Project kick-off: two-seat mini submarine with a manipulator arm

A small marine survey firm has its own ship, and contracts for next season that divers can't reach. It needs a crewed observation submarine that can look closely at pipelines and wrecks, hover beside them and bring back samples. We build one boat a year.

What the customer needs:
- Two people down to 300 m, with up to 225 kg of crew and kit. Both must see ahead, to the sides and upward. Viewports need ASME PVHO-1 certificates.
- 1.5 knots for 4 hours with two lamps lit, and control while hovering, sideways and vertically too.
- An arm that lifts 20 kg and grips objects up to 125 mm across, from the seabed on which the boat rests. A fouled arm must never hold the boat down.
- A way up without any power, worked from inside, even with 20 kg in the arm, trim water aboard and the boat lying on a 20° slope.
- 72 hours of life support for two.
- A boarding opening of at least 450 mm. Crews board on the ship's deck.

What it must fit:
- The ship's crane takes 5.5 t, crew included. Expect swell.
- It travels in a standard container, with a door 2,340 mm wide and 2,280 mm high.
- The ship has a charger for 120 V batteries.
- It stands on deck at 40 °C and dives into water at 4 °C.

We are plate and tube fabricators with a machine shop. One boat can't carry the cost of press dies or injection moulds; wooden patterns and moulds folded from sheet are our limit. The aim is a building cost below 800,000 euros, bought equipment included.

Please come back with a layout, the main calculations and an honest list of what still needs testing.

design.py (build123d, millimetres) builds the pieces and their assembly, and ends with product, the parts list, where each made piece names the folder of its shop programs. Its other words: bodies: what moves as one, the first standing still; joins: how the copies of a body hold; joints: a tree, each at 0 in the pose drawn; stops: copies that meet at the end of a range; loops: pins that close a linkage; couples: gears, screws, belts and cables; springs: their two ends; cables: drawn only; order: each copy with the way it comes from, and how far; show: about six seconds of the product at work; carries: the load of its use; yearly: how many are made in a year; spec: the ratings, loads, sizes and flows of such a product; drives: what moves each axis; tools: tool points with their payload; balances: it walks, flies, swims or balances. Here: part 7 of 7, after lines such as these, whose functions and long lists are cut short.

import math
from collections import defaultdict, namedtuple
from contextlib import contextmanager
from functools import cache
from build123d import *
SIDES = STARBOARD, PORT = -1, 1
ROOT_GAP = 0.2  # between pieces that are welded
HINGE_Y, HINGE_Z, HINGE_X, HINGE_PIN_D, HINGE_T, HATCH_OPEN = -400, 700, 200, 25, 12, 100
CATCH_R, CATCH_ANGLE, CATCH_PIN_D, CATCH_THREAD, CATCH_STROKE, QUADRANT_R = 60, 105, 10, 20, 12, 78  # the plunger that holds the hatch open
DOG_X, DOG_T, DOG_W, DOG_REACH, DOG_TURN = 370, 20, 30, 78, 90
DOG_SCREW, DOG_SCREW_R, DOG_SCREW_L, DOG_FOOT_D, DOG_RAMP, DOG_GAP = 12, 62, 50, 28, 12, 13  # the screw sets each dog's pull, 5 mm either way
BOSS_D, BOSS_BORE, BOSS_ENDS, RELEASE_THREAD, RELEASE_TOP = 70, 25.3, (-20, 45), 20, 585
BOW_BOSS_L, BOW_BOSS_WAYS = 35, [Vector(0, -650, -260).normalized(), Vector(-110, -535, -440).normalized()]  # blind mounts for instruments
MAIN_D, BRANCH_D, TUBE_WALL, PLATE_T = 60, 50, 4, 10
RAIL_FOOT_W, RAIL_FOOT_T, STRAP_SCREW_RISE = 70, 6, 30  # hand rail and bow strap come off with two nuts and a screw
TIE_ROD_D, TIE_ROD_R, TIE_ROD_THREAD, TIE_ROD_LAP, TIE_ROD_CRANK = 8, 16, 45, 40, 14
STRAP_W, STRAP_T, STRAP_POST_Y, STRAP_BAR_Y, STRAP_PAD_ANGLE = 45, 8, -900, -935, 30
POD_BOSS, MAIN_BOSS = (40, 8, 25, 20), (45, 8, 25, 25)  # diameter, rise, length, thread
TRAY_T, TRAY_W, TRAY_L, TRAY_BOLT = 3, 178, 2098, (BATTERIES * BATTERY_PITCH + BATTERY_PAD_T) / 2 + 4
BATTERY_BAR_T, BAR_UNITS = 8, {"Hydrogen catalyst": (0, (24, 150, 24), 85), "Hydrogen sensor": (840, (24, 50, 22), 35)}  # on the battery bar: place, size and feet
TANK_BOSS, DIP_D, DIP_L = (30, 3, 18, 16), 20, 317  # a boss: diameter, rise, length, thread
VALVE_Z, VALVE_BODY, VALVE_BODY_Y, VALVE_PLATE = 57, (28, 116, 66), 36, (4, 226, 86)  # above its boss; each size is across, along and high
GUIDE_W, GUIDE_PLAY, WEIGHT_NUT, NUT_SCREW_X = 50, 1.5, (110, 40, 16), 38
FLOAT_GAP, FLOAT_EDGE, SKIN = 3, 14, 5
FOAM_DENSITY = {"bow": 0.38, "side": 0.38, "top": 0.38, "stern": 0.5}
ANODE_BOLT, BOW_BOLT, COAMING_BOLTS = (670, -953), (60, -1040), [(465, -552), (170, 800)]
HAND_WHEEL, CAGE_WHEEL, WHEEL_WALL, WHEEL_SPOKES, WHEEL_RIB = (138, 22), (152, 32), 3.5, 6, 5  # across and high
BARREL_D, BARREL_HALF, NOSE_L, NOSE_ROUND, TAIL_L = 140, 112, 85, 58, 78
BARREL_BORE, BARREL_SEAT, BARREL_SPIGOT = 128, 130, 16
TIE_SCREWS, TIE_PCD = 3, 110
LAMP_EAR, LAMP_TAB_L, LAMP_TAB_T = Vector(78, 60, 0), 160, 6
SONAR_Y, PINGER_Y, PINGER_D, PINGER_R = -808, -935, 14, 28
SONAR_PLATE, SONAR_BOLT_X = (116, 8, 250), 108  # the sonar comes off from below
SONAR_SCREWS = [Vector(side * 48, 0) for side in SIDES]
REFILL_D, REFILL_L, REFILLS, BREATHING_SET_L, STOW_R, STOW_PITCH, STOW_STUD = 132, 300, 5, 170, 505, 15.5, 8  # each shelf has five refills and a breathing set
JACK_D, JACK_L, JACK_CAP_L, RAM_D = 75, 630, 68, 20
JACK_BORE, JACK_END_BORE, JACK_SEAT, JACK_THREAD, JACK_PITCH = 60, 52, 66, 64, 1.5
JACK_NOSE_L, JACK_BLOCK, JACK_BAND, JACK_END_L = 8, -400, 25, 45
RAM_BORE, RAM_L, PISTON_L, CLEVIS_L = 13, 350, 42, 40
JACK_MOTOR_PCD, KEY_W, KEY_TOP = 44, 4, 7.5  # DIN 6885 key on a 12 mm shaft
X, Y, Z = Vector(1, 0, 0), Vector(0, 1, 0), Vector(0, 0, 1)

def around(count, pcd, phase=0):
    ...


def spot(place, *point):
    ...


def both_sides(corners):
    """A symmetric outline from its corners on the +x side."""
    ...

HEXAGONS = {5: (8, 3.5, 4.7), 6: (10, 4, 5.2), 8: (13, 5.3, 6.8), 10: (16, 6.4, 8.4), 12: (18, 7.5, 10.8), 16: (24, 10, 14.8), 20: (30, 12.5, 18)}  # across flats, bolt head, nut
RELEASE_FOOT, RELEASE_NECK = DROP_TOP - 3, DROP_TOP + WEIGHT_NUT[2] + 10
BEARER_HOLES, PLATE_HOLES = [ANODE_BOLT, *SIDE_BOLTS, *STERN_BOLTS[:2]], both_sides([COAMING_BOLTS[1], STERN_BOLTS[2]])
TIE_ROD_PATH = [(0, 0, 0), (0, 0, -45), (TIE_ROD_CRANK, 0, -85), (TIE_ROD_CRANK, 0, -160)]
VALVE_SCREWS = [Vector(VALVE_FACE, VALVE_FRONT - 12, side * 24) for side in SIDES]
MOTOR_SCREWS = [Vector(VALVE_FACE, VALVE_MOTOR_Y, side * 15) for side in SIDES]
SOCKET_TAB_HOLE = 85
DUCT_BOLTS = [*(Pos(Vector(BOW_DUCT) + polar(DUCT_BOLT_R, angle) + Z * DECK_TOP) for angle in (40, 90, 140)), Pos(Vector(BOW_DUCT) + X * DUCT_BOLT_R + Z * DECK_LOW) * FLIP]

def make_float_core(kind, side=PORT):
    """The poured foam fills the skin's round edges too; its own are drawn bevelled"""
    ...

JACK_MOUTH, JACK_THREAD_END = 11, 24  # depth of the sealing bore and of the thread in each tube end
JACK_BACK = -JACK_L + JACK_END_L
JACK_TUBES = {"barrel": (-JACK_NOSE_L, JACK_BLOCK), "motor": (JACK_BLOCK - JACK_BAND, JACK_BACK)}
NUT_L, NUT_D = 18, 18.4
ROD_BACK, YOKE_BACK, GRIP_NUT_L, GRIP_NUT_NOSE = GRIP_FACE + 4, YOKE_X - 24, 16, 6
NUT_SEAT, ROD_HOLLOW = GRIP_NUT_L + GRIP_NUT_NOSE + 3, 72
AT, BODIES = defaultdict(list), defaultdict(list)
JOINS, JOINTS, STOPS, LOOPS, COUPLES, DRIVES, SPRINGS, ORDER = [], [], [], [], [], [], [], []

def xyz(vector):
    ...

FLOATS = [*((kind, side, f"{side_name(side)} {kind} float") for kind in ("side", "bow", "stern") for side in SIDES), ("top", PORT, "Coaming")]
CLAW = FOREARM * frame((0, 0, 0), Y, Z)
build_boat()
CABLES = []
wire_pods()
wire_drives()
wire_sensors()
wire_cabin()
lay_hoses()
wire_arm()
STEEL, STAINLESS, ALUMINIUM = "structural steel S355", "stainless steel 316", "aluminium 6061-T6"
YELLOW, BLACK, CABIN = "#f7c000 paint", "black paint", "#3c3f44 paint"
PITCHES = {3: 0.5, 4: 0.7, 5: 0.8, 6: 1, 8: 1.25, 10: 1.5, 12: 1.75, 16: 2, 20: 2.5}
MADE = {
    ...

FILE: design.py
    ("rubber NBR", "black rubber"): "Window gasket",
    ("foam", "black rubber"): "Battery pad, Tray pad",
    ("FR4", "green"): "Relay board",
}
SHARED = {"Hull boss": "Pod boss", "Swing fork": "Fork", "Lift fork": "Fork", "Swing bladder guard": "Bladder guard", "Lift bladder guard": "Bladder guard"}
STANDARDS = {"Cap screw": "ISO4762", "Button screw": "ISO7380", "Sunk screw": "ISO10642", "Set screw": "ISO4026", "Bolt": "ISO4017", "Nut": "ISO4032", "Lock nut": "ISO7040",
             "Washer": "ISO7089", "Stud": "ROD", "Dowel": "ISO2338", "O-ring": "ORING", "Gland": "GLAND", "E-clip": "DIN6799"}


def thread(male, d, start, end, pitch=None):
    """Start and end are points, or heights on the piece's axis."""
    return {"male": male, "d": d, "pitch": pitch or PITCHES[d], **{word: xyz(Z * at if isinstance(at, (int, float)) else at) for word, at in (("from", start), ("to", end))}}


def tapped(d, spots, depth, z=0):
    return [thread(False, d, Vector(at) + Z * z, Vector(at) + Z * (z + depth)) for at in spots]


def bought(what, finish, material, grams=None, *threads, **more):
    return {"bought": what, "finish": finish, "material": material, **({"grams": grams} if grams else {}), **({"threads": list(threads)} if threads else {}), **more}


def face_threads(count, pcd):
    return tapped(5, around(count, pcd), -12)


JACK_MOTOR = "planetary gear motor 24 V 100 W, 6.75:1, 1.7 Nm at 450 rpm, with rotary limit switches and a clutch that slips at 2.1 Nm"
WRIST_MOTOR = "planetary gear motor 24 V 40 W, 400:1, 20 Nm at 8 rpm, with a clutch that slips at 30 Nm"
GRIP_MOTOR = "ball screw drive, 32 x 100: gear motor 24 V 26 W, 41 mNm, 14:1 planetary with thrust bearings, ball screw 6x2 and nut, 1.3 kN"
LEAD_SCREW = "lead screw Tr12x2 with bronze nut, both machined to order"
PLUNGER = "spring-loaded indexing plunger M20x1.5, pin 10 x 12, with knob and rest position"
FOAM = "syntactic foam kit for 300 m: hollow composite macrospheres, and slow epoxy casting resin with glass microspheres"
SLIP_RING, LAMP, FLOOD_VALVE = "through-bore slip ring, 4 ways, 24 V 10 A", "underwater quartz-iodine lamp 120 V 300 W", "motorised ball valve 24 V 10 W, 40 bar"
BOUGHT = {
    "Dome": bought("certified viewport glass, ASME PVHO-1 acrylic spherical sector 550 x 42, 31 bar", "clear", "acrylic"),
    "Stator": bought("frameless brushless motor stator, three phases, 120 V 1.3 kW at 900 rpm, 128 x 120", "copper", "steel", 6500),
    "Rotor": bought("frameless motor magnet rotor 70 x 120", "steel", "steel", 3000),
    "Propeller seal": bought("radial shaft seal 20x35x7 NBR", "black rubber", "rubber NBR", 8),
    "Wrist seal": bought("radial shaft seal 55x68x8 NBR", "black rubber", "rubber NBR", 16),
    **{f"Bearing 6204 {which}": {"bought": "BEARING 6204"} for which in ("inner", "outer")},
    **{f"Bearing 7001 {which}": bought("angular contact ball bearing 7001 AC, 12x28x8, 25 degrees, 6.5 kN static thrust", "steel", "bearing steel 100Cr6", 10) for which in ("inner", "outer")},
    **{f"Bearing 61810 {which}": bought("ball bearing 61810, 50x65x7", "steel", "bearing steel 100Cr6", 26) for which in ("inner", "outer")},
    "Jack motor": bought(JACK_MOTOR, "steel", "steel", 1250, *face_threads(3, JACK_MOTOR_PCD)),
    "Jack motor shaft": bought(JACK_MOTOR, "steel", "steel", 40),
    "Wrist motor": bought(WRIST_MOTOR, "steel", "steel", 1400, *face_threads(4, 50)),
    "Wrist motor shaft": bought(WRIST_MOTOR, "steel", "steel", 40),
    "Grip motor": bought(GRIP_MOTOR, "steel", "steel", 420),
    "Grip screw": bought(GRIP_MOTOR, "steel", "steel", 18),
    "Grip nut": bought(GRIP_MOTOR, "steel", "steel", 12, thread(True, 10, GRIP_NUT_L, GRIP_NUT_L + GRIP_NUT_NOSE, 1)),
    "Grip resistor": bought("aluminium-housed power resistor 15 ohm 50 W", "aluminium", "aluminium", 35),
    "Grip switch": bought("toggle switch on-off-(on) 24 V 3 A", "chrome", "PA6", 10),
    "Lead screw": bought(LEAD_SCREW, "steel", "steel C45", 310),
    "Lead nut": bought(LEAD_SCREW, "bronze", "phosphor bronze", 25),
    "Slip ring rotor": bought(SLIP_RING, "brass", "brass", 40),
    "Slip ring stator": bought(SLIP_RING, "black plastic", "PA6", 80),
    "Ram bush": bought("bronze bush 20x24x15", "bronze", "phosphor bronze"),
    "Post bush": bought("flanged bronze bush 35x41x25", "bronze", "phosphor bronze"),
    "Cheek bush": bought("flanged bronze bush 16x18x9", "bronze", "phosphor bronze"),
    "Bladder": bought("flanged compensator bladder 56 x 65, 150 ml, NBR", "black rubber", "rubber NBR"),
    "Bellows": bought("compensator bellows 40 x 54, 18 to 72 long, 60 ml, biased to 0.2 bar, NBR in a steel rim", "black rubber", "rubber NBR"),
    "Diaphragm": bought("compensator diaphragm 72 x 8, 2 to 15 long, 50 ml, biased to 0.2 bar, NBR in a steel rim", "black rubber", "rubber NBR"),
    "Wave spring": bought("wave spring for a 47 bore, free height 6, 450 N at 3", "steel", "spring steel", 9),
    "Oil plug": bought("taper pipe plug DIN 906 M8x1", "blackened steel", STAINLESS, None, thread(True, 8, 0, -8, 1)),
    "Sealing nut": bought("self-sealing nut M5 with an NBR insert", "stainless steel", STAINLESS, None, thread(False, 5, 0, HEXAGONS[5][2])),
    "Clevis": bought("clevis DIN 71752 G10x20", "stainless steel", STAINLESS, 75, thread(False, 10, -CLEVIS_L, -20)),
    "Clevis pin": bought("clevis pin 10 x 24 with groove", "stainless steel", STAINLESS),
    "Shoulder screw M10x21": bought("low-head shoulder screw 12 x 7, M10", "blackened steel", STAINLESS, None, thread(True, 10, -7, -21)),
    "Shoulder screw M12x32": bought("low-head shoulder screw 16 x 16, M12", "blackened steel", STAINLESS, None, thread(True, 12, -16, -32)),
    "Lug shim": bought("pack of shim washers 17 x 40, 3 thick", YELLOW, STAINLESS),
    "Tank shim": bought("pack of shim washers 10.5 x 22, 3 thick", "stainless steel", STAINLESS),
    "Pin washer": bought("large washer 8.4 x 32 x 3", "stainless steel", STAINLESS),
    "Post washer": bought("large washer 10.5 x 50 x 4", "stainless steel", STAINLESS),
    "Float washer": bought("large washer ISO 7093 13 x 37 x 3", YELLOW, STAINLESS),
    "Finger washer": bought("large washer ISO 7093 5.3 x 15 x 1.2", "stainless steel", STAINLESS),
    "Yoke washer": bought("large washer ISO 7093 8.4 x 24 x 2", "stainless steel", STAINLESS),
    "Deck nut": {"bought": "ISO4032 M12", "finish": YELLOW},
    "Hatch spring": bought("torsion spring, 16 mm wire, 100 x 356, 16 coils, 255 Nm with the hatch shut", "stainless steel", "stainless spring steel 301", 8300),
    "Hatch catch": bought(PLUNGER, "stainless steel", STAINLESS, 110, thread(True, CATCH_THREAD, 0, -HINGE_T, 1.5)),
    "Catch pin": bought(PLUNGER, "stainless steel", STAINLESS, 100),
    "Hinge bush": bought("bronze bush 25x30x12", "bronze", "phosphor bronze"),
    "Release bush": bought("flanged bronze bush 25x30x12", "bronze", "phosphor bronze"),
    "Claw spring": bought("compression spring, 2 mm wire, 22 outside, free length 115, 14 coils, 1.25 N/mm", "stainless steel", "stainless spring steel 301", 25),
    "Shackle": bought("dee shackle 26 mm, 8.5 t", YELLOW, "steel C45", None, thread(False, 28, X * -59, X * -31, 3)),
    "Shackle pin": bought("screw pin 28 mm for a shackle", YELLOW, "steel C45", None, thread(True, 28, X * -60, X * -31, 3)),
    **{name: bought(f"water-blocked cable penetrator M{d}x1.5 for {cable} mm cable, with face seal, 40 bar", "stainless steel", STAINLESS, grams, thread(True, d, 0, -min(d, 20), 1.5))
       for name, d, cable, grams in (("Gland M25", 25, 18, 120), ("Control gland", 25, 9, 150), ("Motor gland", 25, 7, 150), ("Gland M20", 20, 9, 90),
                                     ("Gland M16", 16, 9, 50), ("Aerial gland", 16, 7, 55), ("Valve gland", 16, 5, 60))},
    "Blank plug": bought("blanking plug M25x1.5 with face seal, 40 bar", "stainless steel", STAINLESS, 110, thread(True, 25, 0, -20, 1.5)),
    "Pipe union": bought("hose union M16x1.5 with face seal and excess-flow valve, 250 bar", "stainless steel", STAINLESS, 50, thread(True, 16, 0, -16, 1.5)),
    "Check union": bought("hose union M16x1.5 with face seal and non-return valve, 40 bar", "stainless steel", STAINLESS, 60, thread(True, 16, 0, -16, 1.5)),
    "Hull valve": bought("angle stop valve M16x1.5 with face seal, cleaned for oxygen, 250 bar", "stainless steel", STAINLESS, 130, thread(True, 16, 0, -16, 1.5)),
    "Relief valve": bought("outward relief valve M20x1.5 with face seal, 0.3 bar", "stainless steel", STAINLESS, 130, thread(True, 20, 0, -20, 1.5)),
    "Cabin relief valve": bought("outward relief valve M20x1.5 with face seal, 0.03 bar, tight against 40 bar", "stainless steel", STAINLESS, 130, thread(True, 20, 0, -20, 1.5)),
    "Equalising valve": bought("through-hull needle valve M20x1.5 with face seal, worked from either side, 40 bar", "stainless steel", STAINLESS, 200, thread(True, 20, 0, -20, 1.5)),
    "Purge coupling": bought("self-closing quick coupling DN10, M20x1.5 with face seal and pressure cap, 40 bar", "stainless steel", STAINLESS, 150, thread(True, 20, 0, -20, 1.5)),
    "Hydrogen catalyst": bought("palladium hydrogen recombiner cartridge with flame arrester, 5 L/h", "stainless steel", STAINLESS, 200),
    "Hydrogen sensor": bought("flameproof hydrogen sensor 24 V 1 W, whose contact opens at 1 %", "black plastic", "PA6", 60),
    "Main fuse": bought("battery terminal clamp with sealed, ignition-protected fuse 160 V DC 80 A", "black plastic", "brass", 110),
    "Auxiliary fuse": bought("battery terminal clamp with sealed, ignition-protected fuse 32 V 25 A", "black plastic", "brass", 110),
    "Plug": bought("underwater connector M16, 8 ways, 15 A, with moulded plug", "black rubber", "rubber CR", 250, thread(True, 16, 0, -18, 1.5)),
    "Charging socket": bought("underwater connector M16, 3 ways, 150 V 20 A, with pressure cap", "black rubber", "rubber CR", 180, thread(True, 16, 0, -18, 1.5)),
    "Terminal block": bought("terminal strip, 24 ways, 25 A", "grey plastic", "PA6", 200),
    "Terminal strip": bought("terminal strip, 40 ways, 32 A, with 1 to 10 A fuse terminals for the thin leads", "grey plastic", "PA6", 450),
    "Motor controller": bought("two-channel sensorless brushless motor controller, two reversing three-phase bridges, 120 V 2 x 25 A, with lamp relay and looped terminals for supply and control bus", "aluminium", "aluminium", 4500),
    "Main contactor": bought("two-pole contactor 120 V 100 A with branch fuses, 20 A charging fuse and relay, and insulation monitor, 24 V coil", "grey plastic", "PA6", 3000),
    "Battery": bought("sealed lead-acid battery 12 V 100 Ah with recombining plugs", "dark grey plastic", "PP", 30000),
    "Emergency battery": bought("alkaline standby battery pack 24 V 100 Ah, 126 D cells, with changeover relay and 10 A fuse", "dark grey plastic", "PP", 19500),
    "Oxygen bottle": bought("oxygen cylinder 25 L 200 bar with valve, contents gauge, sealed reducer to 40 bar and guard", "white paint", "alloy steel 42CrMo4", 38000),
    "Air bottle": bought("air cylinder 25 L 200 bar with valve, gauge port, reducer to 40 bar and guard", "dark grey paint", "alloy steel 42CrMo4", 38000),
    "Tank plug": bought("hexagon screw plug M16x1.5 with bonded seal", YELLOW, STAINLESS, None, thread(True, 16, 0, -16, 1.5)),
    "Hose union": bought("weld-on union for 38 mm pipe, M30x1.5", "stainless steel", STAINLESS, None, thread(False, 30, 50, 18, 1.5)),
    "Vent valve": bought("in-line solenoid valve DN25, 24 V 15 W, shut without current", "black rubber", STAINLESS, 600, thread(True, 30, 0, -30, 1.5)),
    "Tank vent": bought("solenoid valve M16x1.5 with a non-return outlet, 24 V 8 W, 40 bar, shut without current", YELLOW, STAINLESS, 180, thread(True, 16, 0, -16, 1.5)),
    "Cock": bought("angle cock M16x1.5 with non-return valve, 40 bar", "stainless steel", STAINLESS, 220, thread(True, 16, 0, -16, 1.5)),
    "Flood valve": bought(FLOOD_VALVE, "#146a5c paint", STAINLESS, 800, thread(True, 16, -VALVE_Z, -VALVE_Z - 16, 1.5), *[thread(False, 5, at, at - X * VALVE_BODY[0]) for at in VALVE_SCREWS]),
    "Valve motor": bought(FLOOD_VALVE, "#2a1d1a paint", STAINLESS, 500, *[thread(False, 5, at, at - X * 10) for at in MOTOR_SCREWS]),
    "Valve union": bought(FLOOD_VALVE, "stainless steel", STAINLESS, 100),
    "Valve plate": bought("valve position indicator with hand override", "stainless steel", STAINLESS, 700),
    "Fill cap": bought("filler plug M20x1.5 with face seal", YELLOW, "brass", None, thread(True, 20, 0, -20, 1.5)),
    "Anode": bought("zinc anode 75 x 40, M12", "zinc", "zinc", None, thread(False, 12, 0, 40)),
    **{name: bought(f"domed hand wheel {d} x {height} mm, M12", "#8c2f35 paint", "cast iron", None, thread(False, 12, 0, 20)) for name, (d, height) in (("Hand wheel", HAND_WHEEL), ("Cage wheel", CAGE_WHEEL))},
    "Beacon": bought("flashing beacon with its own cell, 300 m", "#77787a paint", "aluminium", 600, thread(True, 12, 0, -18)),
    "Aerial": bought("VHF whip aerial 600 long on a folding mount, 25 W", "grey plastic", "PA6", 400),
    "Lamp": bought(LAMP, "#8f1420 paint", "aluminium", 900, inside="white paint"),
    "Lamp holder": bought(LAMP, BLACK, "aluminium", 500, thread(False, 8, LAMP_EAR - X * 6, LAMP_EAR + X * 6)),
    "Sonar": bought("scanning sonar head 24 V 20 W, 300 m", BLACK, "aluminium", 14000, *tapped(8, SONAR_SCREWS, -8)),
    "Pinger": bought("underwater telephone transducer 8 kHz 100 W", BLACK, "aluminium", 1300),
    "Pinger tee": bought("compression tee for 14 mm tube, with a cable gland in one end", "stainless steel", STAINLESS, 160),
    "Seat": bought("padded seat", "#4a4f57 plastic", "foam", 4500),
    "Scrubber": bought("carbon dioxide scrubber with fan 24 V 8 W, for 3.5 kg of soda lime", "#c9c9c0 paint", "aluminium", 7000),
    "Scrubber refill": bought("sealed soda lime cartridge, 3.5 kg, 132 x 300, with an M8 stowage stud", "dark grey plastic", "PP", 3800, thread(True, STOW_STUD, 0, -8)),
    "Breathing set": bought("closed-circuit oxygen self-rescuer, 60 minutes, in a sealed can with an M8 stowage stud", "dark grey plastic", "PP", 2500, thread(True, STOW_STUD, 0, -8)),
    "Joystick": bought("four-axis potentiometer joystick", "black plastic", "PA6", 250),
    "Stop button": bought("latching emergency stop button 24 V 16 A, two breaking contacts", "red plastic", "PA6", 60),
    "Depth gauge": bought("Bourdon depth gauge 0-400 m, for a sea line", "white plastic", "PA6", 180),
    "Air gauge": bought("Bourdon gauge 0-250 bar", "white plastic", "PA6", 180),
    "Arm switch": bought("toggle switch (on)-off-(on) 24 V 3 A", "chrome", "PA6", 10),
    "Toggle switch": bought("toggle switch on-off-on 24 V 3 A", "chrome", "PA6", 10),
    "Air valve": bought("two-way panel valve without exhaust, 40 bar", "black plastic", "brass", 180),
    "Oxygen valve": bought("oxygen flow regulator 40 bar, 0 to 2 L/min, with flow meter and line gauge", "white plastic", "brass", 350),
    "Breaker": bought("circuit breaker 24 V 15 A", "black plastic", "PA6", 25),
    "Battery switch": bought("two-pole battery isolator 24 V 32 A", "red plastic", "PA6", 90),
    "Cabin socket": bought("charging socket 24 V 25 A with cap", "black plastic", "PA6", 50),
    "Air monitor": bought("oxygen, carbon dioxide and cabin pressure monitor with alarm and two inputs for hydrogen sensors, 24 V 3 W", "black plastic", "PA6", 500),
    "Radio": bought("marine VHF set 24 V, 25 W, with speaker and microphone", "black plastic", "PA6", 800),
    "Telephone": bought("underwater telephone set 24 V, 8 kHz 100 W, with speaker and microphone", "black plastic", "PA6", 1000),
    "Sonar display": bought("sonar display and control unit 24 V 10 W", "black plastic", "PA6", 700),
    "Wrench": bought("tee-handled socket wrench, 17 square, 250 long", "chrome", "steel C45"),
    "Tool clip": bought("push-in tool clip for 14 mm", "black plastic", "PA6"),
    "Board spacer": bought("hexagon spacer M3 x 12", "brass", "brass", 2, thread(False, 3, 0, 12)),

    **{f"{name} core": bought(FOAM, "#e8e2c8 plastic", "epoxy resin", round(FOAM_DENSITY[kind] * make_float_core(kind, side).volume / 1000, -2)) for kind, side, name in FLOATS},
}
BOUGHT["Port bow float core"]["threads"] = [thread(False, 8, spot(at, 0, 0, -SKIN - 0.2), spot(at, 0, 0, -28)) for at in DUCT_BOLTS]

JACK_THREAD_AT = lambda male, z, way: thread(male, JACK_THREAD, z + way * (JACK_MOUTH + 2 * male), z + way * JACK_THREAD_END, JACK_PITCH)
THREADS = {
    "Jack barrel": [JACK_THREAD_AT(False, z, way) for z, way in zip(JACK_TUBES["barrel"], SIDES)],
    "Motor tube": [JACK_THREAD_AT(False, z, way) for z, way in zip(JACK_TUBES["motor"], SIDES)],
    "Jack nose": [JACK_THREAD_AT(True, -JACK_NOSE_L, -1)],
    "Bearing block": [JACK_THREAD_AT(True, JACK_BLOCK, 1), JACK_THREAD_AT(True, JACK_BLOCK - JACK_BAND, -1)],
    "Jack end": [JACK_THREAD_AT(True, JACK_BACK, 1)],
    "Ram": [thread(True, RAM_D, -RAM_L, 22 - RAM_L, 1)],
    "Piston": [thread(False, RAM_D, PISTON_L - NUT_L - 5, 0, 1)],
    "Push rod": [thread(True, 8, YOKE_BACK + 11, YOKE_BACK + 0.5), thread(False, 10, ROD_BACK + GRIP_NUT_L, ROD_BACK + NUT_SEAT, 1)],
    "Yoke": [thread(False, 8, X * YOKE_BACK, X * (YOKE_BACK + 13))],
    "Thruster tail": tapped(5, around(TIE_SCREWS, TIE_PCD, 60), 18, BARREL_HALF - BARREL_SPIGOT),
    "Bearer": tapped(12, BEARER_HOLES, PLATE_T, -PLATE_T / 2),
    "Bow bearer": tapped(12, both_sides([BOW_BOLT]), PLATE_T) + tapped(8, both_sides([(SONAR_BOLT_X, SONAR_Y)]), PLATE_T),
    "Strap tab": tapped(8, [(STRAP_SCREW_RISE + ROOT_GAP, 0)], STRAP_T),
    "Bow boss": [thread(False, 12, BOW_BOSS_L, 9)],
    "Tie rod": [thread(True, TIE_ROD_D, Vector(TIE_ROD_PATH[-1]) + Z * TIE_ROD_THREAD, TIE_ROD_PATH[-1])],
    "Canister plate": tapped(12, PLATE_HOLES, PLATE_T),
    "Socket tab": [thread(False, 16, X * SOCKET_TAB_HOLE, X * SOCKET_TAB_HOLE + Z * PLATE_T, 1.5)],
    "Battery bar": tapped(8, [(15, 0), (15 + 2 * TRAY_BOLT, 0)], BATTERY_BAR_T),
    "Dog": tapped(DOG_SCREW, [(DOG_SCREW_R, 0)], DOG_T),
    "Dog screw": [thread(True, DOG_SCREW, DOG_SCREW_L, 9)],
    **{name: [thread(False, d, rise, rise - length, 1.5)]
       for name, (_, rise, length, d) in (("Tank boss", TANK_BOSS), ("Pod boss", POD_BOSS), ("Hull boss", POD_BOSS), ("Main boss", MAIN_BOSS))},
    "Release screw": [thread(True, RELEASE_THREAD, RELEASE_FOOT, RELEASE_NECK - 5)],
    "Weight nut": [thread(False, RELEASE_THREAD, 0, WEIGHT_NUT[2])],
}

PIECES = {name: {"folder": SHARED.get(name, name).lower().replace(" ", "_"), "material": material, "finish": finish, **({"threads": THREADS[name]} if name in THREADS else {})}
          for (material, finish), names in MADE.items() for name in map(str.strip, names.split(","))}
for name in ("Petal", "Top cap", "Bottom cap", "Window seat"):
    PIECES[name]["inside"] = CABIN
PIECES.update(BOUGHT)
PIECES.update({name: {"bought": f"{STANDARDS[name.rsplit(' ', 1)[0]]} {name.split()[-1]}"} for name in AT if name not in PIECES})
for name, piece in PIECES.items():
    if name not in BOUGHT and piece.get("bought", "").startswith(("ISO", "DIN", "ROD")):
        piece["material"] = STAINLESS
for name in ("Bolt M16x40", "Washer M16", "Bolt M10x25", "Bolt M16x50", "Lock nut M16", "Sunk screw M8x30", "Sunk screw M8x16"):
    PIECES[name]["finish"] = YELLOW

product = {
    "name": "Crewed mini submarine with manipulator arm",
    "yearly": 1,
    "pieces": PIECES,
    "bodies": dict(BODIES),
    # Bearing seats are k5 and J7, drawn at their nominal size and listed as pressed
    # Screws without a lock nut, and the threads of jacks, rams and push rod, are set with threadlocker, which is not listed
    # The domes are shielded while the upper lugs are welded in place
    "joins": JOINS,
    # The boat is launched and boarded on a ship's deck; afloat, its hatch lies under water
    # The dogs are worked from either side. With them open, the spring leaves 70 N at most to lift, and opens the hatch by itself past 70 degrees; its seal is 50 Shore
    # Wide open, the hatch is bolted by the plunger, which is pulled out to its rest position to shut it
    "joints": JOINTS,
    "stops": STOPS,
    "loops": LOOPS,
    "couples": COUPLES,
    "springs": SPRINGS,
    # A jack gives 1.7 kN at 15 mm/s, and 2.1 kN when its clutch slips; swing and lift are rated at their shortest levers, 133 and 300 mm
    # The grip is rated at its push rod: each jaw presses with 310 to 360 N. Its switch stays on to shut, and the motor stalls at the 1.2 A that its resistor lets through
    # Screw and gear run back freely, so without current about 50 N open the jaws, and a fouled claw cannot tether the boat
    # A thruster gives about 380 N at 1.75 knots
    # Thrusters, jacks and forearm are filled with oil, which is not drawn
    "drives": DRIVES,
    "tools": [{"on": "Claw neck-1", "at": xyz(spot(CLAW, 650, 0, 0)), "payload_kg": 20}],
    # It displaces 4570 kg of sea water: with 175 to 250 kg aboard, the 80 L of regulating water make it neutral, within 3 degrees of level
    # It is lifted by a three-legged bridle, one leg on the shackle and two on the hinge brackets, with the hook over y = 240; on the shackle alone it hangs 12 degrees bow down
    "balances": True,
    "carries": [{"on": ["Seat-1", "Seat-2"], "newtons": 1800}],
    # 120 V, 80 A, not earthed: five 12 V blocks in each pod, in series, fused at the post; 18 mm cables (2 x 10 mm2) to the contactor in the first canister, and on to the three controllers
    #   five thrusters, 12 A a phase and 24 A for a second as they start: one 25 A three-phase bridge each, which commutates by the back EMF, so that no sensor lies in the oil; 7 mm cable (3 x 1.5 mm2)
    #   six lamps, 2.5 A each: three each on two lamp relays in the controllers, 7 mm cable
    #   joystick, lamp switch, contactor coil and insulation alarm: a 9 mm control cable from the terminal strip to the contactor, looped through the controllers
    #   charging, 20 A: the capped socket on the starboard outrigger, 9 mm cable to its fuse and relay on the battery side of the contactor; either pod's hydrogen sensor drops that relay
    # 24 V, 25 A: the sixth block of each pod, in series, fused at the post; 9 mm cables (2 x 2.5 mm2, and three thin cores for the hydrogen sensor, which the air monitor reads) through the penetrators to the battery switch and four 15 A breakers; charged at the cabin socket
    #   first breaker: the relay board, behind its 15 A fuse, which bears all four motors
    #     swing and lift, 4.2 A and 5.5 A as the clutch slips: J3 and J4, 9 mm cable to the junction box, 7 mm cables to the jacks
    #     wrist, 1.7 A, and grip, 1.2 A through its resistor in the junction box: J5 and J6, 9 mm cable to the box, 7 mm cable to the forearm; the grip through the slip ring
    #     arm switches: J7 to J10, 3 mm leads; the arm is worked by eye and has no encoders, and the jacks' screws lock themselves in place of brakes
    #     stop button: one contact at J2, ahead of all the relays, 7 mm lead; the other in the coil of the main contactor, 4 mm lead
    #   second breaker, 8 A: sonar display, telephone and radio, 5 mm leads; each has its own gland and cable to the sonar head (9 mm), the transducer or the aerial (7 mm)
    #   third breaker, 3 A: flood valves with their tank vents, and ballast vents, by two toggle switches; a 5 mm cable to each flood valve, and 4 mm leads on from there
    #   fourth breaker: scrubber fans and air monitor, through the emergency battery's changeover relay, and nothing that lies in the sea
    # 24 V, 100 Ah, in the cabin: when either pod is lost, the emergency battery feeds scrubber fans (4 mm leads) and air monitor, 19 W, and the telephone for 2 minutes an hour: 2.3 kWh last 100 hours
    #   every lead thinner than its breaker has a fuse terminal in the strip
    #   air, 10 m3: bottles, penetrator, two panel valves, penetrator; then the cocks of the ballast tanks, whose water leaves by the flood ports,
    #   or the check unions of the regulating tanks, whose water leaves by the dip tubes and flood valves. One blow of all four at 300 m takes 6 m3
    #   to dive: the vent valves let the ballast air out; the flood valves let regulating water in, and the tank vents let its air into the sea
    #   oxygen, two separate banks of 5 m3, each 96 hours for two: bottle, reducer to 40 bar, stainless penetrator, stop valve, flow regulator on the rack beside a seat, cabin
    #   the air monitor reads oxygen, carbon dioxide and cabin pressure; the scrubbers and ten refills hold 42 kg of soda lime, 105 hours for two; each of the crew has a breathing set
    #   pods: the ship blows 30 L/min of air through each while it is charged, in at one purge coupling, along a hose to the far end, and out from the crown by the other;
    #   capped for the dive, a catalyst turns what still gasses back into water
    #   gauges: the depth gauge has a 6 mm line that is open to the sea, the air gauge a 4 mm line to the port air bottle
    #   cabin: the relief valve lets out anything over 30 mbar at the surface, and the equalising valve is opened before the dogs
    "cables": CABLES,
    "order": ORDER,
    "show": [
        {"move": {"swing": 70, "port screw": 720, "starboard screw": -720}, "seconds": 1.5},
        {"move": {"lift": -14, "wrist": 90, "grip": 45, "bow lift screw": 720, "stern lift screw": 720}, "seconds": 1.5},
        {"move": {"grip": 4, "lateral screw": 720}, "seconds": 1},
        {"move": {"lift": 0, "wrist": 0, "swing": 30, "port screw": 1440, "starboard screw": 0}, "seconds": 1.5},
        {"move": {"grip": 0, "swing": 0}, "seconds": 1},
    ],
    "spec": {"grams": 4000000, "size": [3360, 2060, 2075], "volts": 120, "run_hours": 4},
}
